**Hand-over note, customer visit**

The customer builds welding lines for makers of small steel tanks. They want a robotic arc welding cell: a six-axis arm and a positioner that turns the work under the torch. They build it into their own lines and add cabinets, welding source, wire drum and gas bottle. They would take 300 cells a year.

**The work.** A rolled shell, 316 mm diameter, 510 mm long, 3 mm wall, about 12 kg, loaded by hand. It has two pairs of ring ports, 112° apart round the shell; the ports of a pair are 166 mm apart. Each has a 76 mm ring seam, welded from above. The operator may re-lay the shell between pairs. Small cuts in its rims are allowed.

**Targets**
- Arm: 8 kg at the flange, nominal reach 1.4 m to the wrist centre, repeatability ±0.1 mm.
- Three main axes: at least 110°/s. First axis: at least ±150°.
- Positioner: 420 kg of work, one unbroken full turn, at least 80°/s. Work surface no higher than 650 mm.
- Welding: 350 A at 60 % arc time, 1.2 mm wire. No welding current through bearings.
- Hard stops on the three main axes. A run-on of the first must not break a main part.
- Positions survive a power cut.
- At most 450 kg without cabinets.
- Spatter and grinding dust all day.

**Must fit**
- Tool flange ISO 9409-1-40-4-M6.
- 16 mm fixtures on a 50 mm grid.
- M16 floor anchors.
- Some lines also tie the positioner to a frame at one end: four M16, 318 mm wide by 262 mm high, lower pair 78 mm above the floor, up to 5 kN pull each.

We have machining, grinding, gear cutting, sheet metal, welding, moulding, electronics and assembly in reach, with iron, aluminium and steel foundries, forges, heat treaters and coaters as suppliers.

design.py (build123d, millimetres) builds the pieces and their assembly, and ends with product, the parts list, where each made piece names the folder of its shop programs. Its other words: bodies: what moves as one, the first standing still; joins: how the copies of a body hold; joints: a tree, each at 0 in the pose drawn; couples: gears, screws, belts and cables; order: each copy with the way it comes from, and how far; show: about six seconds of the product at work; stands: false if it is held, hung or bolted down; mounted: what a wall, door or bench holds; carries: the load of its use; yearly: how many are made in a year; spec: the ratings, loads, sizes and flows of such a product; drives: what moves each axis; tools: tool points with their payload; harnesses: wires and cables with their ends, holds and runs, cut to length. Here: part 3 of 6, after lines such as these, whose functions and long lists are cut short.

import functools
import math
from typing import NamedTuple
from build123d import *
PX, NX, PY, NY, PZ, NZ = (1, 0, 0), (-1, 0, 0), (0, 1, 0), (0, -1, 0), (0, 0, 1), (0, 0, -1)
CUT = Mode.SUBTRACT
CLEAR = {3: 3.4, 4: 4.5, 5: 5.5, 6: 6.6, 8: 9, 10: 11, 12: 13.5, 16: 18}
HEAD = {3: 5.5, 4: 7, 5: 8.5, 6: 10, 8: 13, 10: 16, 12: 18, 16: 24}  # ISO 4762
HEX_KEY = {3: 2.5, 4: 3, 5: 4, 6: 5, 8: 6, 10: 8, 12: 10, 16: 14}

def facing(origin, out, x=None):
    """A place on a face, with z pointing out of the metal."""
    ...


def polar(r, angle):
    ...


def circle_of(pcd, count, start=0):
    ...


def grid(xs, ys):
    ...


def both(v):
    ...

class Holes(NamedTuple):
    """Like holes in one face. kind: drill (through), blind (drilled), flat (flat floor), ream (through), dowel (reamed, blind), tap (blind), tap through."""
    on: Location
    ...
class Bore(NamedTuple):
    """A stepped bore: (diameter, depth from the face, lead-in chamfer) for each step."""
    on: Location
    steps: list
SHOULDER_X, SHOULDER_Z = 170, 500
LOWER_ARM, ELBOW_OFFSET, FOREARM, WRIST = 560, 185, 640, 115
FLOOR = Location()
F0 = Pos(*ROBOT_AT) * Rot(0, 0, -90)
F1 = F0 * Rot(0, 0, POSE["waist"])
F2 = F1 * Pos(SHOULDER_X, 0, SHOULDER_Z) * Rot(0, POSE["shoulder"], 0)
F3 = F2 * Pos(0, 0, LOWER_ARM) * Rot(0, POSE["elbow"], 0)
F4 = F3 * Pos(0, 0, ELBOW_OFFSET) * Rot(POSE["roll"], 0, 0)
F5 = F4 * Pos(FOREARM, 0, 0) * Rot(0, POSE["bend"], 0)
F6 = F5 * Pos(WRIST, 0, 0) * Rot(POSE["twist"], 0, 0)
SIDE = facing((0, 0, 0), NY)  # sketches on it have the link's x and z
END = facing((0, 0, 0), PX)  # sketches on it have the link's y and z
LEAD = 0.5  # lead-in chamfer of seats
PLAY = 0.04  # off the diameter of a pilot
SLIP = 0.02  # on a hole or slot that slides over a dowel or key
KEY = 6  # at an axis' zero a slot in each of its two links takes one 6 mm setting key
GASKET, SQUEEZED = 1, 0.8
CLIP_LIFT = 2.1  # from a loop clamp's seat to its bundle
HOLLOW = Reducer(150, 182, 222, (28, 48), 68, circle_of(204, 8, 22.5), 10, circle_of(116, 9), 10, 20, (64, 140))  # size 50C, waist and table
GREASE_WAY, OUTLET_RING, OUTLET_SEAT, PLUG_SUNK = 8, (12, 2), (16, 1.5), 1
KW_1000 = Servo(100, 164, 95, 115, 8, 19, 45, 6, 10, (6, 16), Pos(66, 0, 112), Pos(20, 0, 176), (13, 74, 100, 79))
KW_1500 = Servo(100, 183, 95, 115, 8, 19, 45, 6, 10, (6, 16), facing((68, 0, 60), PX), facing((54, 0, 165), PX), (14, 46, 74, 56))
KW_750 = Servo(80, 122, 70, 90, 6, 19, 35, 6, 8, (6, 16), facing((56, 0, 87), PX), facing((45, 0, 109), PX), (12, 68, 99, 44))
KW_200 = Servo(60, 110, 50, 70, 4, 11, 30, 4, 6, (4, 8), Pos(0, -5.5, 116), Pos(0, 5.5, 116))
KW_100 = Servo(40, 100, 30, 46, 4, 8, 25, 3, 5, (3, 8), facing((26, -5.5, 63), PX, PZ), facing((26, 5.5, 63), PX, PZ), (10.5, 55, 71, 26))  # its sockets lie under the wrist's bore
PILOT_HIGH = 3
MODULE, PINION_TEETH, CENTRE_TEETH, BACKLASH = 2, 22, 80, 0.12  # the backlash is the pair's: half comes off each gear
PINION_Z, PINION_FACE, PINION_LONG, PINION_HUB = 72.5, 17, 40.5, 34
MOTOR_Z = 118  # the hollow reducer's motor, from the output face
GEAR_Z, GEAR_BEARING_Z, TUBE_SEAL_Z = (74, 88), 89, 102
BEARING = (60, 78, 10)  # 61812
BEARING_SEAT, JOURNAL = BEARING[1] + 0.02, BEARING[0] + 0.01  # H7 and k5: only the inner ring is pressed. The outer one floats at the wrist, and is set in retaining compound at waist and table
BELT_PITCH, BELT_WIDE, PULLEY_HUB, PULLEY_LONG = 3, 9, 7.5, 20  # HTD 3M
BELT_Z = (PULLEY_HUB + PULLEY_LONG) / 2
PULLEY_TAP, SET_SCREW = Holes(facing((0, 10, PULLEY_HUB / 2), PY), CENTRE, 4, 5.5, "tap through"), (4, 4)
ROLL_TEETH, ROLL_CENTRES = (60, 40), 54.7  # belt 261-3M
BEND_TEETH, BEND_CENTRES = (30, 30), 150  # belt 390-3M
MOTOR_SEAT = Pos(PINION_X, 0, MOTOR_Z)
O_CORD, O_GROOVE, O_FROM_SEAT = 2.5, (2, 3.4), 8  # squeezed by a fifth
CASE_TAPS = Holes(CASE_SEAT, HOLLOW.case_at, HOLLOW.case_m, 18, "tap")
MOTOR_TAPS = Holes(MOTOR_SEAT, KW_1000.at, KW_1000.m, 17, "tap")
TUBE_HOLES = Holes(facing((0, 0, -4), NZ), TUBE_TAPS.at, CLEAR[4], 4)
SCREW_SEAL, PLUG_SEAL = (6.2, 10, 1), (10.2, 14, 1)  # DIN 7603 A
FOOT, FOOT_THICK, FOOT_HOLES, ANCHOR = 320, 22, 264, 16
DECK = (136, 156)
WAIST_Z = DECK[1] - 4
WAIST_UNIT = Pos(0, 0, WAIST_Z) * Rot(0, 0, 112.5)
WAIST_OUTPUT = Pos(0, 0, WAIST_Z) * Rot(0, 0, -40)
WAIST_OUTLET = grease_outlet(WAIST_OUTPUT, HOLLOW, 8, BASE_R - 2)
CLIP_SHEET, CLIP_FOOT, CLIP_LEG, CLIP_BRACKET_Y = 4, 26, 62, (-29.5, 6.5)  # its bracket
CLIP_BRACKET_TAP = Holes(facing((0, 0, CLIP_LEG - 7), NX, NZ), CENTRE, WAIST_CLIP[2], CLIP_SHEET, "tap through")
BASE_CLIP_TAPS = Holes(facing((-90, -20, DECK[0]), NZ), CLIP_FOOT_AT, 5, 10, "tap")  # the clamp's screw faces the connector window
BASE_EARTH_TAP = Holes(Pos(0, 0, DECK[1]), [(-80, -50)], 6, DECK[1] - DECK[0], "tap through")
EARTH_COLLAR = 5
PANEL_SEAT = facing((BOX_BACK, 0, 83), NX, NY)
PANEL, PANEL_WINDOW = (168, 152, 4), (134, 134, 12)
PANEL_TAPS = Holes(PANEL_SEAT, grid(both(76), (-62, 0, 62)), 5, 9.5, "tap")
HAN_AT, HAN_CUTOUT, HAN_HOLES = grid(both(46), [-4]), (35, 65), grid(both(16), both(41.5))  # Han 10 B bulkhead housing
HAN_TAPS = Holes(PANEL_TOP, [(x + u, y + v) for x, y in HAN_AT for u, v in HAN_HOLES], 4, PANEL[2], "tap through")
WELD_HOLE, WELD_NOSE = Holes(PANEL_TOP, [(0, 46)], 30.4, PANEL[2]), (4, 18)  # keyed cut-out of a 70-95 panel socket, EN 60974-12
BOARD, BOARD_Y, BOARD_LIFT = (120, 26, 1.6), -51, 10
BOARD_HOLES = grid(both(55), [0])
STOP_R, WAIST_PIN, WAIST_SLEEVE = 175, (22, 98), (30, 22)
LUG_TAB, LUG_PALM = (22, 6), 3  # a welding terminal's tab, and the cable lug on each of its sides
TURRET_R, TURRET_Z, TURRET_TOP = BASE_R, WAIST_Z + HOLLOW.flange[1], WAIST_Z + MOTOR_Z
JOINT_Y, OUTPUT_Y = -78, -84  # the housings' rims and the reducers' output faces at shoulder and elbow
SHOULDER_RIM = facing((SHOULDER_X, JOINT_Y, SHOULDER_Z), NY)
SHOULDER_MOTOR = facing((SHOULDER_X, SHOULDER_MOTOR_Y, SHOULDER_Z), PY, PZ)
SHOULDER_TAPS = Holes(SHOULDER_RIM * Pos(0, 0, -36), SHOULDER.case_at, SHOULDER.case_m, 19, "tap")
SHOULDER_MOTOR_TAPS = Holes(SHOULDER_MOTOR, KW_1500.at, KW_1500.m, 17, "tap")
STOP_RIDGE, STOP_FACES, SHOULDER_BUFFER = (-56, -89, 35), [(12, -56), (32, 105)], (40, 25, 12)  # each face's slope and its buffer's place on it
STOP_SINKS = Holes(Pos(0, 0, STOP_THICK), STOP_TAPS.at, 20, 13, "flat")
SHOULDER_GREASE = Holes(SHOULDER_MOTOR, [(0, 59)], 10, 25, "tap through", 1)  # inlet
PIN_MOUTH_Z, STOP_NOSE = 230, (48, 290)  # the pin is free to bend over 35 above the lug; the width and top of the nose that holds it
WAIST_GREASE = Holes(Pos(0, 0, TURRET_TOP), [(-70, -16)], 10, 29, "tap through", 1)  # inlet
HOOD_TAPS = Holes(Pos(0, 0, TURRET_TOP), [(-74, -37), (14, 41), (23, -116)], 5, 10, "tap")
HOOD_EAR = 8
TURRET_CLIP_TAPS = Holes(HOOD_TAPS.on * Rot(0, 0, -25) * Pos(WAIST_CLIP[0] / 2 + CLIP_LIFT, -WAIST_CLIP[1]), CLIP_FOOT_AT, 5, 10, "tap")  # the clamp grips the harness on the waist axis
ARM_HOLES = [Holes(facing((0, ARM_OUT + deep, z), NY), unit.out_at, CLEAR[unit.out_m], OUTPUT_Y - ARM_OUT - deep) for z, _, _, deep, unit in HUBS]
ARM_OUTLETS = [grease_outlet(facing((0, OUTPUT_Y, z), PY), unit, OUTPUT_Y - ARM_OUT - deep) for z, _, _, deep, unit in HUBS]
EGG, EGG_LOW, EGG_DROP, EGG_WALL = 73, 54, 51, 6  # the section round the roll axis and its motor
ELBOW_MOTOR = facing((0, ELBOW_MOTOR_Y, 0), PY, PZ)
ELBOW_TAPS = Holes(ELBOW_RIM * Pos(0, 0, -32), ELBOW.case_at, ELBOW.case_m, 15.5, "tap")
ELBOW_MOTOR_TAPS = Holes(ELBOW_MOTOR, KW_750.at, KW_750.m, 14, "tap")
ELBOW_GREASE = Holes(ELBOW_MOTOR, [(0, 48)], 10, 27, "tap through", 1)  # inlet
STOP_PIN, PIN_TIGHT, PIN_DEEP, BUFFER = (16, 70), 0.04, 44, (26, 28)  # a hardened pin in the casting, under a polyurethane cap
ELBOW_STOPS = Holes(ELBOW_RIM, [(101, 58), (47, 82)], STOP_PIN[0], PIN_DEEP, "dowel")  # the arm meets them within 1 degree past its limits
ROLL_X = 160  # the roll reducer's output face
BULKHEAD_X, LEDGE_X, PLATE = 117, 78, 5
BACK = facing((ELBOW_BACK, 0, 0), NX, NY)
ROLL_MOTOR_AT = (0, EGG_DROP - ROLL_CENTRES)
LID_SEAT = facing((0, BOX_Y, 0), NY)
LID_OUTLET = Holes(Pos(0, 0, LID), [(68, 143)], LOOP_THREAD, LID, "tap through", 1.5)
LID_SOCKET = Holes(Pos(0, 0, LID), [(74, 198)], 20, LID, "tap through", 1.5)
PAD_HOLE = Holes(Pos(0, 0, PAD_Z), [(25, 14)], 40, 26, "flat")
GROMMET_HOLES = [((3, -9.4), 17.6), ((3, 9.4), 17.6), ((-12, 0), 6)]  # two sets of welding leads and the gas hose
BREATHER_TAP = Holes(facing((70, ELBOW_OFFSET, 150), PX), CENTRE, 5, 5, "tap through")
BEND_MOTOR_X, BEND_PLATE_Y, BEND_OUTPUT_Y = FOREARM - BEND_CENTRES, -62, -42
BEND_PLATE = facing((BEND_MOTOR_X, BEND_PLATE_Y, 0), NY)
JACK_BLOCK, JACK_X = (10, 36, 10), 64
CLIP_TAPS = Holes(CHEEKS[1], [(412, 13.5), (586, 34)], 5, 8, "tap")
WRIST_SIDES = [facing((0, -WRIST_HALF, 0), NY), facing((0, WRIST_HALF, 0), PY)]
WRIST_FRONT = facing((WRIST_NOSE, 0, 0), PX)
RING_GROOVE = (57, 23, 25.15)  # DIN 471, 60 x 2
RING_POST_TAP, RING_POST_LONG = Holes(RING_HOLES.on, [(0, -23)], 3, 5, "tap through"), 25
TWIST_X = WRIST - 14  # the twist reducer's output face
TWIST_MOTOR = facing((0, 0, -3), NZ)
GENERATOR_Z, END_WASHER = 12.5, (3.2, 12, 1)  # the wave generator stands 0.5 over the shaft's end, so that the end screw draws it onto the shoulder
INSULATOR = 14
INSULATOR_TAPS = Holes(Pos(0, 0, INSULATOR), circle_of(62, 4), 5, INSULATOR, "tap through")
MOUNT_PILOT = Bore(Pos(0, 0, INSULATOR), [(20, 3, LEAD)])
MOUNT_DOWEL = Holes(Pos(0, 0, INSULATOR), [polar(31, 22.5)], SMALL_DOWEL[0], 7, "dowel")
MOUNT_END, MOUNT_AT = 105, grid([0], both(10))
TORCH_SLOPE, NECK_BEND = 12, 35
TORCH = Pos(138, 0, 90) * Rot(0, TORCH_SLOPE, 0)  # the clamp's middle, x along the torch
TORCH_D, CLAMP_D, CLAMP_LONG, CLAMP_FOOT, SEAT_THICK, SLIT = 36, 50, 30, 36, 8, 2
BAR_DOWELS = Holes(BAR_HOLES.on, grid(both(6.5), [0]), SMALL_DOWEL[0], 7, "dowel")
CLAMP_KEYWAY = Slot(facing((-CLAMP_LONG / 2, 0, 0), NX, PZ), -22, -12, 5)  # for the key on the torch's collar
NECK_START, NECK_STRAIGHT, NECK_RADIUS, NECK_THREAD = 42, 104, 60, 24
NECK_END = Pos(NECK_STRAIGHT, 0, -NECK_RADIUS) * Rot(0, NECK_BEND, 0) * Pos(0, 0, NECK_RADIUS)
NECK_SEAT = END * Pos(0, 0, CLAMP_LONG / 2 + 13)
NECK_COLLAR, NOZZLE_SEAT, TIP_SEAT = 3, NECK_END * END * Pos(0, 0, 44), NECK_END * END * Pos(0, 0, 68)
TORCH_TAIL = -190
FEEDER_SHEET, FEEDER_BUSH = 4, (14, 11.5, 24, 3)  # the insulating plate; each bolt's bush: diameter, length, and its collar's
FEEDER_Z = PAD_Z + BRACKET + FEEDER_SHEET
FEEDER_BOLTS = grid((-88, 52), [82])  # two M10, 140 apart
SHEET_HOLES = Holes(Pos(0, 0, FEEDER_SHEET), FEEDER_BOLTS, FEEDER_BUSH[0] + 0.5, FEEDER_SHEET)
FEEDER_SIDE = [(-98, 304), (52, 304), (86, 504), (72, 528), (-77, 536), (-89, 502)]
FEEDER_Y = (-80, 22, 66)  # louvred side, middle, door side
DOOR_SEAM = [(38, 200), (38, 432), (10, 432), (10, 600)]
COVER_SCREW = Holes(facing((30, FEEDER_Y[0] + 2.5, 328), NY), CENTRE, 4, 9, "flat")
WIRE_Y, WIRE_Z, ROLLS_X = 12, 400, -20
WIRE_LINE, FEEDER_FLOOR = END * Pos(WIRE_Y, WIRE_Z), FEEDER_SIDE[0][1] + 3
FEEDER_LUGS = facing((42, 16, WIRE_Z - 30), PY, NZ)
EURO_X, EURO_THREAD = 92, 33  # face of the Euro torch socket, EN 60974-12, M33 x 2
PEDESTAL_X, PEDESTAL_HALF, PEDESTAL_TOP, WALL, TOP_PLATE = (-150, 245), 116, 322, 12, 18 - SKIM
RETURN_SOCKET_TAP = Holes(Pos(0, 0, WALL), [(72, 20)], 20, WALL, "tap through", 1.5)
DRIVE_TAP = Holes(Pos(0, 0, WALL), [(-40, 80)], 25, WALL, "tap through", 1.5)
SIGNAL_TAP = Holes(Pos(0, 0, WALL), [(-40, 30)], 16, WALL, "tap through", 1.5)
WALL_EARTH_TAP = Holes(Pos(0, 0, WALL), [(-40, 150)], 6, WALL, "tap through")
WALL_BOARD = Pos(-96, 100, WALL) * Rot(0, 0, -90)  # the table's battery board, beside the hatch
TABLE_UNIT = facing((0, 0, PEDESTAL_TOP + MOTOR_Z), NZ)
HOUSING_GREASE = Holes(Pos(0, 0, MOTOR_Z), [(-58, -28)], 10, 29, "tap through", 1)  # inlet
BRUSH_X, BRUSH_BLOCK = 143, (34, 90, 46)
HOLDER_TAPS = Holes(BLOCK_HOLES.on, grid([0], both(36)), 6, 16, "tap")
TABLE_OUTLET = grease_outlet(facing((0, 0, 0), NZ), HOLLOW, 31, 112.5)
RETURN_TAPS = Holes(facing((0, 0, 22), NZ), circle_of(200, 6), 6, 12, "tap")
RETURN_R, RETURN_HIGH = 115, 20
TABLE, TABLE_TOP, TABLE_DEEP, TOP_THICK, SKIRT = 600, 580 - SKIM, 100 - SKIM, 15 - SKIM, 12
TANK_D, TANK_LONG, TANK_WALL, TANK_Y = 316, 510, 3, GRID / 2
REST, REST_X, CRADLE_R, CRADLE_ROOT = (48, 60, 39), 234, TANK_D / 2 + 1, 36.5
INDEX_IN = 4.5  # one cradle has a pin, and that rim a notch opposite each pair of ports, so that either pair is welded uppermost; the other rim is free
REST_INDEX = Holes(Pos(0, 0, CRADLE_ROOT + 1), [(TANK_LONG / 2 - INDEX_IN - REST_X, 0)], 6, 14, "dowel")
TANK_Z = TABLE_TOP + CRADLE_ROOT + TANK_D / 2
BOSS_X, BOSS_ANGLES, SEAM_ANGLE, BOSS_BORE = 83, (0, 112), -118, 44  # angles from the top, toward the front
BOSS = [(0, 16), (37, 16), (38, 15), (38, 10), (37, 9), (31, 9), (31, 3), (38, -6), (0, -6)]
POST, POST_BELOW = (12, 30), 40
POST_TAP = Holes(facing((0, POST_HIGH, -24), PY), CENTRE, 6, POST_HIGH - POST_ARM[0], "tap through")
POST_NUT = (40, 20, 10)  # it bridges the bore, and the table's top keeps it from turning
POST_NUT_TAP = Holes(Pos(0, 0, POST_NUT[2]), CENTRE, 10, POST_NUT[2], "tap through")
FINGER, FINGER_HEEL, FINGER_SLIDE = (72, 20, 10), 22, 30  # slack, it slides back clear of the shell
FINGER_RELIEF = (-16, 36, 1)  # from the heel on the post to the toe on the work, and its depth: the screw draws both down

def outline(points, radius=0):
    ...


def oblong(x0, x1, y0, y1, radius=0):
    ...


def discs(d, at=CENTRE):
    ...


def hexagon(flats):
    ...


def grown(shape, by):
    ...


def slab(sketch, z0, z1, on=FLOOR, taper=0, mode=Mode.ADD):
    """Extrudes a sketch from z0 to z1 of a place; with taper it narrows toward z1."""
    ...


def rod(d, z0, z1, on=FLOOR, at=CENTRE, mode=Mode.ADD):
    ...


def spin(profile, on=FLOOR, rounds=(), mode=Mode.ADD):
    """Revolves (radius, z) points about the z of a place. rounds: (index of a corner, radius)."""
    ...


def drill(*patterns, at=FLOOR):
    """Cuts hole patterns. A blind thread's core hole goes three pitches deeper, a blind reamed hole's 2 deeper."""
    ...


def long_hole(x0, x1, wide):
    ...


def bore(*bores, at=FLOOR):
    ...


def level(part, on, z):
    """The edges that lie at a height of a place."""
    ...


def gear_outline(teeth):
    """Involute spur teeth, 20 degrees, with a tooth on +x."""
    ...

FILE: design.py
def make_post_nut():
    with BuildPart() as nut:
        Box(*POST_NUT, align=(Align.CENTER, Align.CENTER, Align.MIN))
        drill(POST_NUT_TAP)
    return nut.part


def make_clamp_finger():
    with BuildPart() as finger:
        slab(oblong(-FINGER_HEEL, FINGER[0] - FINGER_HEEL, *both(FINGER[1] / 2)), 0, FINGER[2])
        slab(oblong(*FINGER_RELIEF[:2], *both(FINGER[1])), 0, FINGER_RELIEF[2], mode=CUT)
        slab(long_hole(0, FINGER_SLIDE, CLEAR[POST_TAP.d]), 0, FINGER[2], mode=CUT)
    return finger.part


BOSSES = [Pos(x, 0, 0) * Rot(angle, 0, 0) * Pos(0, 0, TANK_D / 2) for angle in BOSS_ANGLES for x in both(BOSS_X)]


def make_tank():
    """The work: a rolled shell with a long seam and four ports. Its two index notches are cut in the flat blank with the ports."""
    seam = Rot(SEAM_ANGLE + 90, 0, 0) * END
    with BuildPart() as tank:
        rod(TANK_D, *both(TANK_LONG / 2), seam)
        for boss in BOSSES:
            spin(BOSS, boss)
        rod(TANK_D - 2 * TANK_WALL, *both(TANK_LONG / 2), seam, mode=CUT)
        rod(2 * TANK_WALL, *both(TANK_LONG / 2), seam, [((TANK_D - TANK_WALL) / 2, 0)])  # bead of the long seam
        for boss in BOSSES:
            rod(BOSS_BORE, 20, -20, boss, mode=CUT)
        for angle in BOSS_ANGLES:
            slab(long_hole(TANK_LONG / 2 - INDEX_IN, TANK_LONG / 2 + 1, REST_INDEX.d + 0.2), 0, -TANK_D, Rot(angle, 0, 0), mode=CUT)
    return tank.part


# ======== Bought parts

@functools.cache
def make_cap_screw(m, length):
    with BuildPart() as screw:
        spin([(0, -length), (0.4 * m, -length), (m / 2, 0.1 * m - length), (m / 2, 0), (HEAD[m] / 2, 0), (HEAD[m] / 2, 0.9 * m), (HEAD[m] / 2 - 0.1 * m, m), (0, m)])
        slab(hexagon(HEX_KEY[m]), m, 0.45 * m, mode=CUT)
    return screw.part


def make_anchor(grip):
    """What stands above the floor; the part in the concrete is left out."""
    with BuildPart() as anchor:
        add(make_cap_screw(ANCHOR, grip))
        rod(ANCHOR, 0, -grip)
    return anchor.part


def make_set_screw(m, length):
    with BuildPart() as screw:
        spin([(0, -length), (0.39 * m, -length), (m / 2, 0.12 * m - length), (m / 2, 0), (0, 0)])
        slab(hexagon(m / 2), 0, -0.39 * m, mode=CUT)
    return screw.part


def make_countersunk_screw(m, length):
    with BuildPart() as screw:
        spin([(0, -length), (0.4 * m, -length), (m / 2, 0.1 * m - length), (m / 2, -0.62 * m), (1.12 * m, 0), (0, 0)])
        slab(hexagon(HEX_KEY[m] - 1), 0, -0.4 * m, mode=CUT)
    return screw.part


def make_hexagon_bolt(m, length, flats, head):
    with BuildPart() as bolt:
        rod(m, 0, -length)
        slab(hexagon(flats), 0, head)
    return bolt.part


def make_nut(m, flats, high):
    with BuildPart() as nut:
        slab(hexagon(flats), 0, high)
        rod(m, 0, high, mode=CUT)
    return nut.part


@functools.cache
def make_ring(inner, outer, wide):
    with BuildPart() as ring:
        rod(outer, 0, wide)
        rod(inner, 0, wide, mode=CUT)
    return ring.part


def make_dowel(d, length):
    with BuildPart() as dowel:
        rod(d, 0, length)
        chamfer(dowel.edges().filter_by(GeomType.CIRCLE), d / 10)
    return dowel.part


def make_circlip():
    with BuildPart() as clip:
        rod(67, 0, 2, at=[(-1, 0)])
        rod(8, 0, 2, at=grid([32], both(6)))
        rod(RING_GROOVE[0], 0, 2, mode=CUT)
        rod(2.5, 0, 2, at=grid([32], both(6)), mode=CUT)
        slab(oblong(0, 40, -1.5, 1.5), 0, 2, mode=CUT)
    return clip.part


@functools.cache
def make_shaft_seal(shaft, outer, wide):
    r, h = shaft / 2, (outer - shaft) / 2
    case = [(0.93, 0), (1, 0.1), (1, 0.9), (0.93, 1), (0.72, 1), (0.72, 0.28)]
    lip = [(0.3, 0.28), (0.36, 0.8), (0.25, 0.95), (0, 0.72), (0.2, 0.28), (0.22, 0)]
    with BuildPart() as seal:
        spin([(r + a * h, b * wide) for a, b in case] + [(r + a * wide, b * wide) for a, b in lip])
    return seal.part


def spigot_ring(unit):
    return unit.body_d - 2 * O_GROOVE[0], O_CORD


def make_o_ring(inner, cord):
    with BuildPart() as ring:
        Torus((inner + cord) / 2, cord / 2)
    return ring.part


def make_grease_plug():
    with BuildPart() as plug:
        spin([(0, -8), (5, -8), (5, 0), (7, 0), (7, 3), (0, 3)])
        slab(hexagon(5), 3, -2, mode=CUT)
    return plug.part


def make_outlet_plug():
    """Its thread's taper of 1 in 16 is not drawn."""
    with BuildPart() as plug:
        rod(10, 0, -8)
        chamfer(plug.edges().filter_by(GeomType.CIRCLE), 0.6)
        slab(hexagon(5), 0, -4, mode=CUT)
    return plug.part


def make_drive_rivet():
    with BuildPart() as rivet:
        spin([(0, -5), (0.75, -5), (1, -4.4), (1, 0), (1.75, 0), (1.75, 1.2), (0, 1.2)], rounds=[(5, 1.1)])
    return rivet.part


def make_buffer():
    (d, high), r, deep = BUFFER, STOP_PIN[0] / 2 - 0.1, STOP_PIN[1] - PIN_DEEP
    with BuildPart() as buffer:
        spin([(r, 0), (d / 2, 0), (d / 2, high), (0, high), (0, deep), (r, deep)], rounds=[(2, 2)])
    return buffer.part


def make_shoulder_buffer():
    d, high, stud = SHOULDER_BUFFER
    with BuildPart() as buffer:
        spin([(0, -stud), (4, -stud), (4, 0), (d / 2, 0), (d / 2, high), (0, high)], rounds=[(4, 3)])
    return buffer.part


def make_breather():
    with BuildPart() as breather:
        rod(BREATHER_TAP.d, 0, -4)
        slab(hexagon(8), 0, 3)
    return breather.part


def make_feeder_bush():
    d, long, collar, high = FEEDER_BUSH
    with BuildPart() as bush:
        spin([(5.1, -long), (d / 2, -long), (d / 2, 0), (collar / 2, 0), (collar / 2, high), (5.1, high)])
    return bush.part


def make_standoff(m, flats, length, stud):
    with BuildPart() as standoff:
        slab(hexagon(flats), 0, length)
        rod(m, 0, -stud)
        rod(m, length, length - 2.5 * m, mode=CUT)
    return standoff.part


def make_earth_stud():
    """The ring terminal lies between collar and nut."""
    with BuildPart() as earth:
        rod(6, -10, 16)
        slab(hexagon(13), 0, EARTH_COLLAR)
        slab(hexagon(10), EARTH_COLLAR + 1, EARTH_COLLAR + 6)
    return earth.part


def make_p_clip(d, reach, m):
    """The screw stands at the origin, the bundle runs along x at y = -reach."""
    with BuildPart() as clip:
        rod(d + 4, -6, 6, END, [(-reach, d / 2 + CLIP_LIFT)])
        slab(oblong(-6, 6, -reach, 6), 0, 2)
        rod(d, -6, 6, END, [(-reach, d / 2 + CLIP_LIFT)], CUT)
        rod(CLEAR[m], 0, 2, mode=CUT)
    return clip.part


def make_bush(d, inner, long, rib=0.35):
    with BuildPart() as bush:
        spin([(inner / 2, -long), (d / 2 - 0.6, -long), (d / 2, 1.5 - long), (d / 2, 0), (d / 2 + 2.5, 0), (d / 2 + 1.5, 2), (inner / 2, 2)])
        for z in (-1.5, -3.5):  # barbed ribs
            spin([(d / 2 - 0.5, z), (d / 2 + rib, z), (d / 2, z - 1.5), (d / 2 - 0.5, z - 1.5)])
    return bush.part


def make_feeder_grommet():
    with BuildPart() as grommet:
        add(make_bush(PAD_HOLE.d, 0, 10, 1))
        for at, d in GROMMET_HOLES:
            rod(d, 2, -10, at=[at], mode=CUT)
    return grommet.part


def make_gland(m, inner, flats, high, stud=8):
    """Cable glands and round panel sockets: a threaded stud, a hexagon and a barrel."""
    with BuildPart() as gland:
        spin([(0, -stud), (m / 2, -stud), (m / 2, 0), (flats / 2 - 1, 0), (flats / 2 - 1, high - 1.5), (flats / 2 - 2, high), (0, high)])
        slab(hexagon(flats), 0, high / 4)
        rod(inner, high, -stud, mode=CUT)
    return gland.part


def make_cable_gland(m, inner, flats, high, stud=8):
    with BuildPart() as gland:
        add(make_gland(m, inner, flats, high, stud))
        slab(hexagon(flats), high / 2, 0.8 * high)  # the cap nut takes the same socket
        rod(inner, 0, high, mode=CUT)
    return gland.part


def make_round_socket(m, inner, flats, high, stud=12):
    with BuildPart() as socket:
        add(make_gland(m, inner, flats, high, stud))
        rod(inner, -stud, high / 3)  # the contact insert
    return socket.part


def lug_terminal(on, long):
    """A tab along the x of a place, with an M8 bolt along its z. A cable lug lies under the head, and one under the nut."""
    (wide, thick), under = LUG_TAB, LUG_TAB[1] / 2 + LUG_PALM
    slab(oblong(-long, wide / 2 - 1, *both(wide / 2)), *both(thick / 2), on)
    rod(8, -under, under + 8, on)
    slab(hexagon(13), -under, -under - 5.3, on)
    slab(hexagon(13), under, under + 6.8, on)


SOCKET_LUGS = facing((0, 0, -34), PX, NZ)
RETURN_LUG = facing((0, 0, -24), NZ)


def make_welding_socket():
    with BuildPart() as socket:
        spin([(0, -18), (15, -18), (15, 0), (21, 0), (21, 4), (18, 7), (18, 12), (6.6, 12), (6.6, -14), (0, -14)])  # for the 13 mm bayonet pin
        slab(oblong(*both(WELD_NOSE[0] / 2), -WELD_NOSE[1], -14), 0, 0.5 - PANEL[2])
        lug_terminal(SOCKET_LUGS, 16)
    return socket.part


def make_return_terminal():
    """A brass bolt through an insulating bush, with a cap nut outside, and a collar and nut for the lug inside."""
    collar = RETURN_LUG.position.Z
    with BuildPart() as terminal:
        spin([(0, -40), (6, -40), (6, collar), (9, collar), (9, -18), (10, -18), (10, 0), (13, 0), (13, 5), (10, 5), (10, 12), (8.5, 12), (8.5, 32), (0, 32)], rounds=[(12, 6)])
        slab(hexagon(18), 12, 23)
        slab(hexagon(16), collar - LUG_PALM, collar - LUG_PALM - 10)
    return terminal.part


ANGLE_PLUG = (45, 84)  # from the lid to its axis, and its length


def make_angle_plug():
    out, long = ANGLE_PLUG
    with BuildPart() as plug:
        spin([(0, -12), (10, -12), (10, 0), (15, 0), (15, 4), (12, 4), (12, 7), (16, 7), (16, 15), (14.5, 16), (14.5, out + 15), (0, out + 15)], rounds=[(10, 8)])
        spin([(0, 0), (12, 0), (12, 26), (14, 27), (14, 42), (11, 44), (11, 62), (12, 62), (12, 72), (7, long), (0, long)], END * Pos(0, out))
    return plug.part


def make_han_socket():
    with BuildPart() as socket:
        slab(oblong(*both(21.5), *both(46.5), 4), 0, 4)
        slab(oblong(*both(21), *both(36.5), 5), 4, 28)
        slab(oblong(*both(17), *both(32), 4), 28, 16, mode=CUT)
        slab(oblong(*both(17), *both(32), 4), 0, -14)
        rod(CLEAR[4], 0, 4, at=HAN_HOLES, mode=CUT)
        rod(6, -24, 24, END, grid(both(22), [16]))  # pins for the locking lever
    return socket.part


def make_reducer_case(unit, cycloidal):
    inner, body, rim, (z0, z1), end = unit.out_d / 2 + 0.4, (unit.body_d - PLAY * (2 if unit is HOLLOW else 1)) / 2, unit.flange_d / 2, unit.flange, unit.length
    with BuildPart() as case:
        spin([(inner, 5), (body - 0.8, 5), (body, 5.8), (body, z0), (rim, z0), (rim, z1), (body, z1), (body, end - 0.8), (body - 0.8, end), (inner, end)])
        rod(CLEAR[unit.case_m], z0, z1, at=unit.case_at, mode=CUT)
        if cycloidal:
            (deep, wide), z = O_GROOVE, z1 + O_FROM_SEAT
            spin([(unit.body_d / 2 - deep, z - wide / 2), (rim, z - wide / 2), (rim, z + wide / 2), (unit.body_d / 2 - deep, z + wide / 2)], mode=CUT)
    return case.part


def make_reducer_output(unit, steps, *more):
    """The carrier, or the flexspline with its bearing ring. steps: (diameter, z from which it is open toward the motor)."""
    r = (unit.out_d - PLAY) / 2
    with BuildPart() as output:
        spin([(0, 0), (r - LEAD, 0), (r, LEAD), (r, unit.length - 1), (0, unit.length - 1)])
        for d, z in steps:
            rod(d, z, unit.length, mode=CUT)
        if unit.grease_way:
            rod(GREASE_WAY, 0, unit.length, at=[polar(*unit.grease_way)], mode=CUT)
        drill(unit.out_holes, *more)
    return output.part


def make_centre_gear():
    with BuildPart() as gear:
        slab(gear_outline(CENTRE_TEETH), *GEAR_Z)
        rod(65, 40, GEAR_BEARING_Z)
        rod(JOURNAL, GEAR_BEARING_Z, GEAR_BEARING_Z + BEARING[2])
        rod(53, 0, MOTOR_Z, mode=CUT)
    return gear.part


def keyed_bore(servo, z0, z1):
    rod(servo.shaft, z0, z1, mode=CUT)
    slab(oblong(0, servo.shaft / 2 + 0.47 * servo.key, *both(servo.key / 2)), z0, z1, mode=CUT)


def keyed_shaft(servo, z0, z1):
    rod(servo.shaft - 0.02, z0, z1)
    slab(oblong(0, servo.shaft / 2 + 0.41 * servo.key, *both(servo.key / 2 - 0.01)), z0 + 2, z1 - 2)


SHOULDER_OF_SHAFT, INPUT_TEETH_LONG = 5, 20


def make_input_gear(servo):
    """In the motor's coordinates; its teeth are not drawn."""
    with BuildPart() as gear:
        spin([(3.3, -SHOULDER_OF_SHAFT), (15, -SHOULDER_OF_SHAFT), (15, -servo.reach), (13.5, -servo.reach - 4), (10, -servo.reach - 4), (10, -servo.reach - INPUT_TEETH_LONG), (3.3, -servo.reach - INPUT_TEETH_LONG)])
        keyed_bore(servo, 0, -servo.reach - 0.5)
    return gear.part


ROLL_INPUT_END = Holes(Pos(0, 0, 54.5), circle_of(35.5, 6), 3, 6, "flat")
ROLL_INPUT_D, PULLEY_RECESS = 42, 3  # the hollow input shaft, and how deep its pulley is centred on it
BEND_PULLEY_Z = 31


def make_roll_wave_generator():
    end, shaft_r = ROLL_INPUT_END.on.position.Z, (ROLL_INPUT_D - PLAY) / 2
    with BuildPart() as generator:
        spin([(14.5, 1), (17.5, 1), (17.5, 34), (34.5, 34), (34.5, 46), (shaft_r, 46), (shaft_r, end), (14.5, end)])
        drill(ROLL_INPUT_END)
    return generator.part


def make_bend_wave_generator():
    with BuildPart() as generator:
        spin([(0, 18), (25.5, 18), (25.5, 28), (9, 28), (9, BEND_PULLEY_Z), (0, BEND_PULLEY_Z)])
        keyed_shaft(KW_200, BEND_PULLEY_Z, BEND_PULLEY_Z + PULLEY_LONG)
    return generator.part


def make_twist_wave_generator():
    with BuildPart() as generator:
        spin([(0, GENERATOR_Z), (9, GENERATOR_Z), (9, 13), (20, 13), (20, 24), (9, 24), (9, 33), (0, 33)])
        keyed_bore(KW_100, 0, 40)
    return generator.part


def servo_section(servo, fluted=True):
    with BuildSketch() as section:
        Rectangle(servo.frame, servo.frame)
        Circle(servo.pcd / 2 + servo.m + 0.3, mode=Mode.INTERSECT)
        if fluted:  # room for the flange screws and their driver
            inner = servo.at[0][0] - HEAD[servo.m] / 2 - 1.5
            for x, y in grid(both(1), both(1)):
                add(oblong(*sorted((x * inner, x * servo.frame)), *sorted((y * inner, y * servo.frame)), HEAD[servo.m] / 2 + 1.5), mode=CUT)
        if fluted and servo.frame >= 80:  # cooling ribs
            with PolarLocations(servo.frame / 2, 4), GridLocations(0, servo.frame / 10, 1, 5):
                Rectangle(4, 3, mode=CUT)
    return section.sketch


STATOR_END, BRAKE_END = 0.62, 0.82  # shares of a servo's length


def make_servo_stator(servo):
    with BuildPart() as stator:
        slab(servo_section(servo, False), 0, servo.plate)
        slab(servo_section(servo), servo.plate, STATOR_END * servo.length)
        rod(servo.pilot - PLAY, 0, -PILOT_HIGH)
        rod(CLEAR[servo.m], 0, servo.plate, at=servo.at, mode=CUT)
        if servo.socket_foot:
            half, z0, z1, top = servo.socket_foot
            slab(oblong(-half, half, z0, z1, 2), servo.frame / 2, top, END)
        if servo.frame >= 80:  # round power socket, M23 or M17
            rod(23 if servo.frame > 80 else 17, 0, -14, servo.power)
        rod(servo.shaft + 5.8, -PILOT_HIGH, servo.plate, mode=CUT)
        rod(0.5 * servo.frame, servo.plate, servo.length, mode=CUT)
    return stator.part


def make_servo_brake(servo):
    with BuildPart() as brake:
        slab(servo_section(servo), STATOR_END * servo.length, BRAKE_END * servo.length)
        chamfer(level(brake, FLOOR, STATOR_END * servo.length), 0.5)
        rod(servo.shaft + 0.8, 0, servo.length, mode=CUT)
    return brake.part


def make_servo_encoder(servo):
    start, r = BRAKE_END * servo.length, 0.43 * servo.frame
    with BuildPart() as encoder:
        spin([(servo.shaft / 2 + 0.4, start), (r, start), (r - 1, servo.length), (0, servo.length), (0, start + 9), (servo.shaft / 2 + 0.4, start + 9)], rounds=[(2, 0.08 * servo.frame)])
        if servo.frame >= 80:  # round encoder socket, M12
            rod(12, 0, -14, servo.signal)
        elif not servo.socket_foot:
            slab(oblong(-8, 8, -10.5, 10.5, 2), servo.length, servo.signal.position.Z)
    return encoder.part


def make_servo_rotor(servo):
    with BuildPart() as rotor:
        keyed_shaft(servo, -servo.reach, -SHOULDER_OF_SHAFT)
        rod(servo.shaft + 5, -SHOULDER_OF_SHAFT, servo.plate + 2)
        rod(0.5 * servo.frame - 1, servo.plate + 0.5, STATOR_END * servo.length - 0.5)
        rod(servo.shaft, servo.plate, BRAKE_END * servo.length + 8)
        drill(servo.end_hole)
    return rotor.part


def pitch_r(teeth):
    return teeth * BELT_PITCH / (2 * math.pi)


def make_pulley(teeth, hollow=False):
    r, hub = pitch_r(teeth) - 0.38, 23 if hollow else 10
    with BuildPart() as pulley:
        spin([(0, 0), (hub, 0), (hub, PULLEY_HUB), (r + 2, PULLEY_HUB), (r + 2, PULLEY_HUB + 1), (r, PULLEY_HUB + 1), (r, PULLEY_LONG - 1), (r + 2, PULLEY_LONG - 1), (r + 2, PULLEY_LONG), (0, PULLEY_LONG)])
        rod(1.9, PULLEY_HUB + 1, PULLEY_LONG - 1, at=circle_of(2 * r - 0.6, teeth), mode=CUT)
        if hollow:
            rod(2 * hub, -PULLEY_RECESS, 0)
            bore(Bore(Pos(0, 0, PULLEY_LONG), [(43, PULLEY_LONG - 5, 0), (30, PULLEY_LONG, 0)]), Bore(facing((0, 0, -PULLEY_RECESS), NZ), [(ROLL_INPUT_D, PULLEY_RECESS, LEAD)]))
            rod(CLEAR[3], 0, 5, at=ROLL_INPUT_END.at, mode=CUT)
        else:
            keyed_bore(KW_200, 0, PULLEY_LONG)
            drill(PULLEY_TAP)
    return pulley.part


def make_belt(teeth, centres):
    """Round a pulley at the origin and one on +x. Teeth are drawn on the free runs only."""
    r1, r2 = map(pitch_r, teeth)
    lean = math.degrees(math.asin((r1 - r2) / centres))

    def loop(out):
        (ax, ay), (bx, by) = polar(r1 + out, 90 - lean), polar(r2 + out, 90 - lean)
        with BuildSketch() as sketch:
            with BuildLine():
                ThreePointArc((ax, ay), (-r1 - out, 0), (ax, -ay))
                Line((ax, -ay), (centres + bx, -by))
                ThreePointArc((centres + bx, -by), (centres + r2 + out, 0), (centres + bx, by))
                Line((centres + bx, by), (ax, ay))
            make_face()
        return sketch.sketch

    x0, y0 = polar(r1 - 0.65, 90 - lean)
    run = [(x0 + polar(s, lean)[0], side * (y0 - polar(s, lean)[1])) for side in (-1, 1) for s in range(9, int(centres) - 9, BELT_PITCH)]
    with BuildPart() as belt:
        with BuildSketch():
            add(loop(0.8))
            add(loop(-0.38), mode=CUT)
            add(discs(1.7, run))
        extrude(amount=BELT_WIDE / 2, both=True)
    return belt.part


MOUNT_SINK, MOUNT_NECK = 10, 74
MOUNT_TAPS = Holes(Pos(0, 0, MOUNT_END), MOUNT_AT, 6, 12, "flat")


MOUNT_SOCKET, TORCH_SOCKET = Rot(0, 0, 30) * facing((0, 43, 42), PY), facing((-82, 0, -28), NZ)  # M5, for the crash contact
MAGNET_POCKETS = Holes(Pos(0, 0, 26), circle_of(32, 6), 12.1, 6, "flat")
BALL, BALL_SEATS = 5, [Rot(0, 0, 30 + 60 * k) * Pos(20.5, 0, 26) for k in range(6)]  # the magnets draw the plunger's 60 degree grooves onto these balls, which centre it and carry the torque


def make_collision_mount():
    with BuildPart() as mount:
        spin([(0, INSULATOR), (38, INSULATOR), (38, 32), (37, 33), (38, 34), (38, 52), (27, MOUNT_NECK), (17, MOUNT_NECK), (17, 58), (24, 52), (24, 26), (0, 26)], rounds=[(5, 10)])
        rod(CLEAR[5], 0, MOUNT_NECK, at=INSULATOR_TAPS.at, mode=CUT)
        rod(9.5, INSULATOR + MOUNT_SINK, MOUNT_NECK, at=INSULATOR_TAPS.at, mode=CUT)
        rod(MOUNT_PILOT.steps[0][0] - PLAY, INSULATOR, INSULATOR - 2.5)
        rod(MOUNT_DOWEL.d + SLIP, 0, 6, MOUNT_DOWEL.on, MOUNT_DOWEL.at, CUT)
        drill(MAGNET_POCKETS)
        with Locations(*BALL_SEATS):
            Sphere(BALL / 2, mode=CUT)
        rod(6, 0, -6, MOUNT_SOCKET)
    return mount.part


def make_mount_magnet():
    with BuildPart() as magnet:
        rod(12, 0, -MAGNET_POCKETS.depth)
    return magnet.part


def make_mount_ball():
    with BuildPart() as ball:
        Sphere(BALL / 2)
    return ball.part


def make_mount_plunger():
    with BuildPart() as plunger:
        spin([(0, 26), (23.5, 26), (23.5, 38), (14, 40), (14, MOUNT_END - 14), (18, MOUNT_END - 14), (18, MOUNT_END), (0, MOUNT_END)])
        drill(MOUNT_TAPS, Holes(MOUNT_TAPS.on, BAR_DOWELS.at, BAR_DOWELS.d + SLIP, 6, "dowel"))
        for seat in BALL_SEATS:
            slab(outline([(0, BALL), *grid(both(BALL * math.tan(math.radians(30))), [0])]), -4, 4, seat * END, mode=CUT)
    return plunger.part


def make_mount_bellows():
    folds = [(25 if k % 2 else 21, MOUNT_NECK + 3.5 * k) for k in range(9)]
    with BuildPart() as bellows:
        spin([(18, MOUNT_NECK), *folds, (18, folds[-1][1])])
        spin([(14, MOUNT_END - 18), (19, MOUNT_END - 18), (19, MOUNT_END - 14), (14, MOUNT_END - 14)])  # its bead sits behind the plunger's head
    return bellows.part


def make_torch_body():
    r, front = (TORCH_D - PLAY) / 2, CLAMP_LONG / 2 + 3
    with BuildPart() as body:
        spin([(3, -104), (21, -104), (23, -102), (23, -92), (22, -91), (23, -90), (23, -74), (21, -72), (r, -72), (r, front - 1), (r - 1, front), (NECK_THREAD / 2, front), (NECK_THREAD / 2, front + 10), (3, front + 10)], END)
        spin([(r - 1, 0), (22, 0), (22, 4), (r - 1, 4)], CLAMP_KEYWAY.on)  # collar that seats on the clamp
        slab(oblong(-21.5, 1 - r, *both(KEY / 2)), 0, -4, CLAMP_KEYWAY.on)  # its key
        rod(6, 0, -6, TORCH_SOCKET)
    return body.part


def make_cable_support():
    with BuildPart() as support:
        spin([(3, TORCH_TAIL), (18, TORCH_TAIL), (20.5, -104), (3, -104)], END)
    return support.part


def make_neck_nut():
    start, shoulder = CLAMP_LONG / 2 + 3, NECK_SEAT.position.X + NECK_COLLAR
    with BuildPart() as nut:
        spin([(9.1, shoulder), (NECK_THREAD / 2, shoulder), (NECK_THREAD / 2, start), (17.5, start), (17.5, NECK_START - 6), (13, NECK_START), (9.1, NECK_START)], END)
        rod(3, start + 3, NECK_START, END, circle_of(36, 12), CUT)
    return nut.part


def make_torch_neck():
    with BuildSketch(Plane.YZ.offset(NECK_STRAIGHT)) as wall:
        Circle(9)
        Circle(3, mode=CUT)
    with BuildPart() as neck:
        extrude(wall.sketch, NECK_SEAT.position.X - NECK_STRAIGHT)
        spin([(3, 0), (11, 0), (11, NECK_COLLAR), (3, NECK_COLLAR)], NECK_SEAT)  # the nut draws this collar against the body
        revolve(wall.sketch, Axis((NECK_STRAIGHT, 0, -NECK_RADIUS), PY), NECK_BEND)
        spin([(3, 0), (9, 0), (9, 44), (6, 46), (6, 68), (3, 68)], NECK_END * END)
        rod(2, -7, 7, NECK_END, [(58, 0)], CUT)  # gas ports of the diffuser
    return neck.part


def make_gas_nozzle():
    with BuildPart() as nozzle:
        spin([(9, 22), (11, 22), (11, 44), (10, 46), (10, 56), (10.5, 57), (10.5, 59), (10, 60), (10, 78), (8.5, 96), (7, 96), (8.5, 78), (9, 44)], NECK_END * END)
    return nozzle.part


def make_contact_tip():
    with BuildPart() as tip:
        spin([(0.7, 62), (3, 62), (3, 68), (4, 68), (4, 88), (2.5, 95), (0.7, 95)], NECK_END * END)
    return tip.part


def feeder_shell(region):
    """The part of the feeder's case within a region of y and z. It has a 2.5 wall and is open below."""
    def body(inset):
        with BuildPart() as solid:
            slab(grown(outline(FEEDER_SIDE), -inset) if inset else outline(FEEDER_SIDE), inset - FEEDER_Y[2], -FEEDER_Y[0] - inset, SIDE)
            chamfer([e for e in solid.edges() if abs((e % 0).Y) < 0.1 and e.center().Z > FEEDER_SIDE[0][1] + 9], 13 - 0.6 * inset)
        return solid.part

    with BuildPart() as shell:
        add(body(0))
        add(body(2.5), mode=CUT)
        slab(outline(region), -200, 200, END, mode=Mode.INTERSECT)
        split(bisect_by=Plane.XY.offset(FEEDER_FLOOR))
    return shell.part


def make_current_block():
    with BuildPart() as block:
        spin([(0, ROLLS_X + 22), (11, ROLLS_X + 26), (11, EURO_X - 10), (EURO_THREAD / 2, EURO_X - 10), (EURO_THREAD / 2, EURO_X), (0, EURO_X)], WIRE_LINE)  # Euro socket
        slab(oblong(8, 56, 0, 30), WIRE_Z - 14, WIRE_Z + 14)
        lug_terminal(FEEDER_LUGS, 16)
        rod(3, ROLLS_X, EURO_X, WIRE_LINE, mode=CUT)
    return block.part


def make_drive_plate():
    """Of plastic, it carries all that touches the wire or the welding current."""
    with BuildPart() as plate:
        slab(outline([(-94, FEEDER_FLOOR), (49, FEEDER_FLOOR), (76, 470), (-87, 470)]), 0, 6, SIDE)
        rod(46, 60, EURO_X - 10, WIRE_LINE)  # collar round the Euro socket
        slab(oblong(-84, ROLLS_X - 24, 0, 20), WIRE_Z - 7, WIRE_Z + 7)  # inlet guide
        rod(13, -112, -80, WIRE_LINE)
        slab(oblong(-56, 22, 0, 5), WIRE_Z + 20, WIRE_Z + 44)  # pressure arm
        rod(30, 0, -18, SIDE, [(ROLLS_X, WIRE_Z + 15.6)])  # pressure roll
        rod(16, WIRE_Z + 30, WIRE_Z + 86, at=[(16, 7)])  # pressure knob
        rod(3, -112, 0, WIRE_LINE, mode=CUT)
        rod(22, 60, EURO_X, WIRE_LINE, mode=CUT)
        rod(10.8, -1, 7, SIDE, [FEED_ROLL], CUT)
    return plate.part


def make_feeder_frame():
    floor = FEEDER_FLOOR
    with BuildPart() as frame:
        slab(oblong(-106, 70, FEEDER_Y[0] + 2, 98, 8), FEEDER_Z, FEEDER_Z + 8)
        slab(oblong(-102, 58, FEEDER_Y[0] + 6, FEEDER_Y[2] - 4, 12), FEEDER_Z, floor)
        slab(oblong(-104, 62, FEEDER_Y[0] - 2, FEEDER_Y[2] + 2, 12), floor - 12, floor)
        slab(oblong(-94, 48, FEEDER_Y[0] + 14, FEEDER_Y[2] - 12, 8), FEEDER_Z, floor - 4, mode=CUT)
        rod(SHEET_HOLES.d, FEEDER_Z, FEEDER_Z + 8, at=FEEDER_BOLTS, mode=CUT)
        add(feeder_shell([(-14, 600), (-14, 200), *DOOR_SEAM]))
        slab(oblong(-60, 46, 1, 52, 4), FEEDER_Z, floor, mode=CUT)  # way in for current and gas
        slab(oblong(-6, 6, -22, 6), 0, -10, COVER_SCREW.on)  # lug for the cover's screw
        drill(COVER_SCREW)
        rod(46, 60, EURO_X, WIRE_LINE, mode=CUT)
        rod(13, -112, -80, WIRE_LINE, mode=CUT)
    return frame.part


FEED_ROLL = (ROLLS_X, WIRE_Z - 20.6)
FEEDER_SOCKET = facing((74, -36, 342), PX)


def make_feeder_cover():
    with BuildPart() as cover:
        add(feeder_shell([(-14, 600), (-14, 200), (-200, 200), (-200, 600)]))
        rod(CLEAR[4], 0, 3, COVER_SCREW.on, mode=CUT)
        for x, z in grid((-58, 4), (342, 362)) + grid((-50, 22), (452, 472)):  # louvres
            slab(oblong(x - 22, x + 22, z - 3.5, z + 3.5, 3), -FEEDER_Y[0] - 4, -FEEDER_Y[0], SIDE, mode=CUT)
        spin([(0, -17), (13, -17), (13, -10), (9, -10), (9, 0), (0, 0)], FEEDER_SOCKET)
    return cover.part


def make_feeder_door():
    with BuildPart() as door:
        add(feeder_shell([(200, 600), (200, 200), *DOOR_SEAM]))
        slab(oblong(-28, 16, 486, 498, 3), -FEEDER_Y[2], -FEEDER_Y[2] - 4, SIDE)  # latch
    return door.part


def make_feed_motor():
    x, z = FEED_ROLL
    with BuildPart() as motor:
        slab(oblong(x - 32, x + 40, z - 32, z + 32, 12), 6, 54, SIDE)
        rod(54, z + 32, z + 124, at=[(x + 16, -36)])
        rod(10.8, 0, 40, SIDE, [FEED_ROLL], CUT)
    return motor.part


def make_feed_roll():
    with BuildPart() as roll:
        spin([(0, -39.6), (5, -39.6), (5, 6), (20, 6), (20, WIRE_Y - 0.6), (19.4, WIRE_Y), (20, WIRE_Y + 0.6), (20, 18), (9, 18), (9, 24), (0, 24)], facing((FEED_ROLL[0], 0, FEED_ROLL[1]), PY))
    return roll.part


GAS_INLET = (18, 18, WIRE_Z - 54)


def make_gas_valve():
    x, y, z = GAS_INLET
    with BuildPart() as valve:
        slab(oblong(x - 10, x + 10, y - 10, y + 10, 2), z + 10, WIRE_Z - 14)
        rod(11, z, z + 10, at=[(x, y)])
        rod(19, -y - 10, -y - 38, SIDE, [(x, z + 24)])
    return valve.part


EURO_LONG, PLUG_CLIP = 62, (39, 31, 9)  # the clip's bore, place and width


def make_euro_plug():
    with BuildPart() as plug:
        spin([(3, 0), (EURO_THREAD / 2, 0), (EURO_THREAD / 2, -8), (23, -8), (25, -6), (25, 14), (22, 18), (PLUG_CLIP[0] / 2, 18), (PLUG_CLIP[0] / 2, 42), (18, EURO_LONG), (3, EURO_LONG)])
        rod(4, -8, 18, at=circle_of(51, 12), mode=CUT)
    return plug.part

def make_plug_clip():
    d, _, wide = PLUG_CLIP
    with BuildPart() as clip:
        rod(d + 2, 0, wide)
        rod(8, -10, 10, END, [(d / 2 + 4.5, wide / 2)])  # worm housing
        rod(d, 0, wide, mode=CUT)
    return clip.part


BRUSH_Z = PEDESTAL_TOP + MOTOR_Z - HOLLOW.flange[1] + BRUSH_BLOCK[2]


def make_brush_holder():
    with BuildPart() as holder:
        slab(oblong(RETURN_R + 4, 166, -29, 29, 2), 0, 26)
        slab(oblong(BRUSH_X - 10, BRUSH_X + 10, -45, 45, 3), 0, 6)
        slab(oblong(160, 190, -12, 12), 0, 26)
        for y in both(14):
            slab(oblong(RETURN_R, 150, y - 12.5, y + 12.5), 6, 22, mode=CUT)
        rod(CLEAR[6], 0, 6, Pos(BRUSH_X, 0), HOLDER_TAPS.at, CUT)
    return holder.part


def make_brush():
    with BuildPart() as brush:
        slab(oblong(100, 150, 1.5, 26.5), -8, 8)
        rod(2 * RETURN_R + 0.1, -8, 8, mode=CUT)
    return brush.part


# ======== Where the units sit

WAIST_OUT, WAIST_CASE = F0 * WAIST_OUTPUT, F1 * WAIST_UNIT
HOLLOW_OUTS, HOLLOW_CASES = [WAIST_OUT, TABLE_UNIT], [WAIST_CASE, TABLE_UNIT]
HOLLOW_MOTORS = [WAIST_CASE * MOTOR_SEAT * Rot(0, 0, -90), TABLE_UNIT * MOTOR_SEAT * Rot(0, 0, 180)]
HOLLOW_ROTORS = [case * MOTOR_SEAT * Rot(0, 0, 180 / PINION_TEETH) for case in HOLLOW_CASES]
PINIONS = [rotor * Pos(0, 0, PINION_Z - MOTOR_Z) for rotor in HOLLOW_ROTORS]
FLIP, ON_GASKET = Rot(180, 0, 0), Pos(0, 0, SQUEEZED)
SHOULDER_CASE, SHOULDER_OUT = F1 * facing((SHOULDER_X, OUTPUT_Y, SHOULDER_Z), PY), F2 * facing((0, OUTPUT_Y, 0), PY)
ELBOW_CASE, ELBOW_OUT = F3 * facing((0, OUTPUT_Y, 0), PY), F2 * facing((0, OUTPUT_Y, LOWER_ARM), PY)
SHOULDER_SERVO, ELBOW_SERVO = F1 * SHOULDER_MOTOR * Rot(0, 0, -90), F3 * ELBOW_MOTOR
ROLL_CASE, ROLL_OUT, ROLL_HUB = F3 * facing((ROLL_X, 0, ELBOW_OFFSET), NX), F4 * facing((ROLL_X, 0, 0), NX), F4 * facing((ROLL_X, 0, 0), PX)
ROLL_PLATE = F3 * END * Pos(0, ELBOW_OFFSET - EGG_DROP, LEDGE_X - PLATE)
ROLL_SERVO = ROLL_PLATE * Pos(*ROLL_MOTOR_AT) * FLIP
ROLL_PULLEY = ROLL_CASE * ROLL_INPUT_END.on
ROLL_BELT_X = ROLL_X - ROLL_INPUT_END.on.position.Z - BELT_Z
ROLL_MOTOR_PULLEY = F3 * END * Pos(0, ELBOW_OFFSET - ROLL_CENTRES, ROLL_BELT_X - BELT_Z)
BEND_CASE, BEND_OUT = F4 * facing((FOREARM, BEND_OUTPUT_Y, 0), NY), F5 * facing((0, BEND_OUTPUT_Y, 0), NY)
BEND_SERVO = F4 * BEND_PLATE * FLIP
BEND_PULLEYS = [BEND_CASE * Pos(x, 0, BEND_PULLEY_Z) for x in (0, -BEND_CENTRES)]
JACK = F4 * BEND_PLATE * Pos(JACK_X, 0)
RING = F5 * WRIST_SIDES[1] * Pos(0, 0, -3)
ADAPTER = F5 * WRIST_FRONT
TWIST_CASE, TWIST_OUT = F5 * facing((TWIST_X, 0, 0), NX), F6 * facing((TWIST_X - WRIST, 0, 0), NX)
TWIST_SERVO = ADAPTER * TWIST_MOTOR
TOOL, GUN = F6 * END, F6 * TORCH
PANEL_AT, LID_AT, HOOD_AT = F0 * PANEL_SEAT * Rot(0, 0, 180), F3 * LID_SEAT * ON_GASKET, F1 * Pos(0, 0, TURRET_TOP)
MOTOR_COVER_AT = F3 * BACK * ON_GASKET
LID_FITTING = LID_AT * LID_OUTLET.places()[0]
LID_PLUG = LID_AT * LID_SOCKET.places()[0] * Rot(0, 0, 178)
CLIP_BRACKETS = [F0 * BASE_CLIP_TAPS.on, F1 * TURRET_CLIP_TAPS.on]
BASE_CLIP, TURRET_CLIP = (bracket * CLIP_BRACKET_TAP.on * Rot(0, 0, turn) for bracket, turn in zip(CLIP_BRACKETS, (-90, 0)))
WRIST_CLIPS = [F4 * place for place in CLIP_TAPS.places()]
BUFFERS = [F3 * place for place in ELBOW_STOPS.places()]
WAIST_PIN_AT = F1 * Pos(STOP_R, 0, PIN_MOUTH_Z)
STOP_AT = F1 * SHOULDER_RIM
RING_POST = RING * RING_POST_TAP.places()[0]
GENERATOR_END = TWIST_CASE * Pos(0, 0, GENERATOR_Z) * FLIP
WELD_SOCKET = PANEL_AT * WELD_HOLE.places()[0]
GROMMET = F3 * PAD_HOLE.places()[0]
FEEDER_FEET = [F3 * Pos(*at, FEEDER_Z + 8) for at in FEEDER_BOLTS]
GREASE_PORTS = [frame * port for frame, ports in ((F1, WAIST_GREASE), (F1, SHOULDER_GREASE), (F3, ELBOW_GREASE), (TABLE_UNIT, HOUSING_GREASE)) for port in ports.places()]
GEAR_ENDS = [place * FLIP * Pos(0, 0, servo.reach + INPUT_TEETH_LONG) for place, servo in ((SHOULDER_SERVO, KW_1500), (ELBOW_SERVO, KW_750))]
EURO = F3 * facing((EURO_X, WIRE_Y, WIRE_Z), PX)
FRONT_WALL, BACK_WALL = (facing((0, y, WALL), NY) for y in (WALL - PEDESTAL_HALF, PEDESTAL_HALF))
END_WALL = facing((PEDESTAL_X[0] + WALL, 0, WALL), NX, NY)
DRIVE_SOCKET, SIGNAL_SOCKET = (BACK_WALL * Pos(*tap.at[0]) * FLIP for tap in (DRIVE_TAP, SIGNAL_TAP))
BOARDS = [PANEL_AT * Pos(0, BOARD_Y, -BOARD_LIFT) * FLIP, BACK_WALL * WALL_BOARD * Pos(0, 0, BOARD_LIFT)]
RETURN_SOCKET = END_WALL * RETURN_SOCKET_TAP.places()[0]
EARTH_STUDS = [F0 * facing((*BASE_EARTH_TAP.at[0], DECK[0]), NZ, NX), BACK_WALL * WALL_EARTH_TAP.places()[0] * Rot(0, 0, -90)]
TURNTABLE = Pos(0, 0, PEDESTAL_TOP + MOTOR_Z)
OUTLETS = [(F0, WAIST_OUTLET), *((F2, outlet) for outlet in ARM_OUTLETS), (TURNTABLE, TABLE_OUTLET)]
RETURN_AT = TURNTABLE * Pos(0, 0, RETURN_TAPS.on.position.Z - RETURN_HIGH)
BLOCK_AT = Pos(BRUSH_X, 0, BRUSH_Z - BRUSH_BLOCK[2])
TABLE_UNDER = TABLE_TOP - TABLE_DEEP
POSTS = [Rot(0, 0, a) * facing((-TABLE / 2, side * TANK_Y, TABLE_TOP - POST_BELOW), NX, NY) for a, side in ((0, 1), (180, -1))]
FINGERS = [post * facing(tuple(POST_TAP.on.position), PY, NZ) for post in POSTS]
RESTS = [Pos(x, TANK_Y, TABLE_TOP) * Rot(0, 0, turn) for x, turn in zip(both(REST_X), (180, 0))]
TANK = Pos(0, TANK_Y, TANK_Z)


def over(frame, holes, lift=0):
    return [frame * place for place in holes.places(lift)]


def under(frame, unit, below):
    """Screws into a reducer's output, through a plate of that thickness."""
    return over(frame, unit.out_holes, below)


SCREWS = {  # ISO 4762, class 12.9, set with medium thread locker: thread, length, the body that carries them, their places
    "Panel screw": (5, 12, "floor", over(F0, PANEL_TAPS, PANEL[2])),
    "Socket screw": (4, 8, "floor", over(PANEL_AT, HAN_TAPS, 4)),
    "Board screw": (3, 6, "floor", [board * Pos(x, y, BOARD[2]) for board in BOARDS for x, y in BOARD_HOLES]),
    "Base bracket screw": (5, 12, "floor", over(F0, BASE_CLIP_TAPS, CLIP_SHEET)),
    "Base clip screw": (6, 8, "floor", [BASE_CLIP * Pos(0, 0, 2)]),
    "Turret bracket screw": (5, 12, "turret", over(F1, TURRET_CLIP_TAPS, CLIP_SHEET)),
    "Turret clip screw": (6, 8, "turret", [TURRET_CLIP * Pos(0, 0, 2)]),
    "Waist output screw": (10, 30, "floor", under(WAIST_OUT, HOLLOW, WAIST_Z - DECK[0])),
    "Waist tube screw": (4, 12, "floor", over(WAIST_OUT, TUBE_HOLES)),
    "Waist case screw": (10, 35, "turret", over(WAIST_CASE, CASE_TAPS, 20)),
    "Waist motor screw": (8, 25, "turret", over(WAIST_CASE, MOTOR_TAPS, KW_1000.plate)),
    "Waist pinion screw": (6, 16, "waist rotor", [PINIONS[0] * FLIP * Pos(0, 0, 2)]),
    "Shoulder stop screw": (12, 65, "turret", over(STOP_AT, STOP_SINKS, -STOP_SINKS.depth)),
    "Hood screw": (5, 16, "turret", over(F1, HOOD_TAPS, HOOD_EAR)),
    "Shoulder case screw": (8, 35, "turret", over(F1, SHOULDER_TAPS, 18)),
    "Shoulder motor screw": (8, 25, "turret", over(F1, SHOULDER_MOTOR_TAPS, KW_1500.plate)),
    "Shoulder gear screw": (6, 30, "shoulder rotor", [GEAR_ENDS[0] * Pos(0, 0, SCREW_SEAL[2])]),
    "Shoulder output screw": (10, 45, "lower arm", over(F2, ARM_HOLES[0])),
    "Elbow output screw": (8, 50, "lower arm", over(F2, ARM_HOLES[1])),
    "Elbow case screw": (5, 30, "elbow", over(F3, ELBOW_TAPS, 16)),
    "Elbow motor screw": (6, 20, "elbow", over(F3, ELBOW_MOTOR_TAPS, KW_750.plate)),
    "Elbow gear screw": (6, 30, "elbow rotor", [GEAR_ENDS[1] * Pos(0, 0, SCREW_SEAL[2])]),
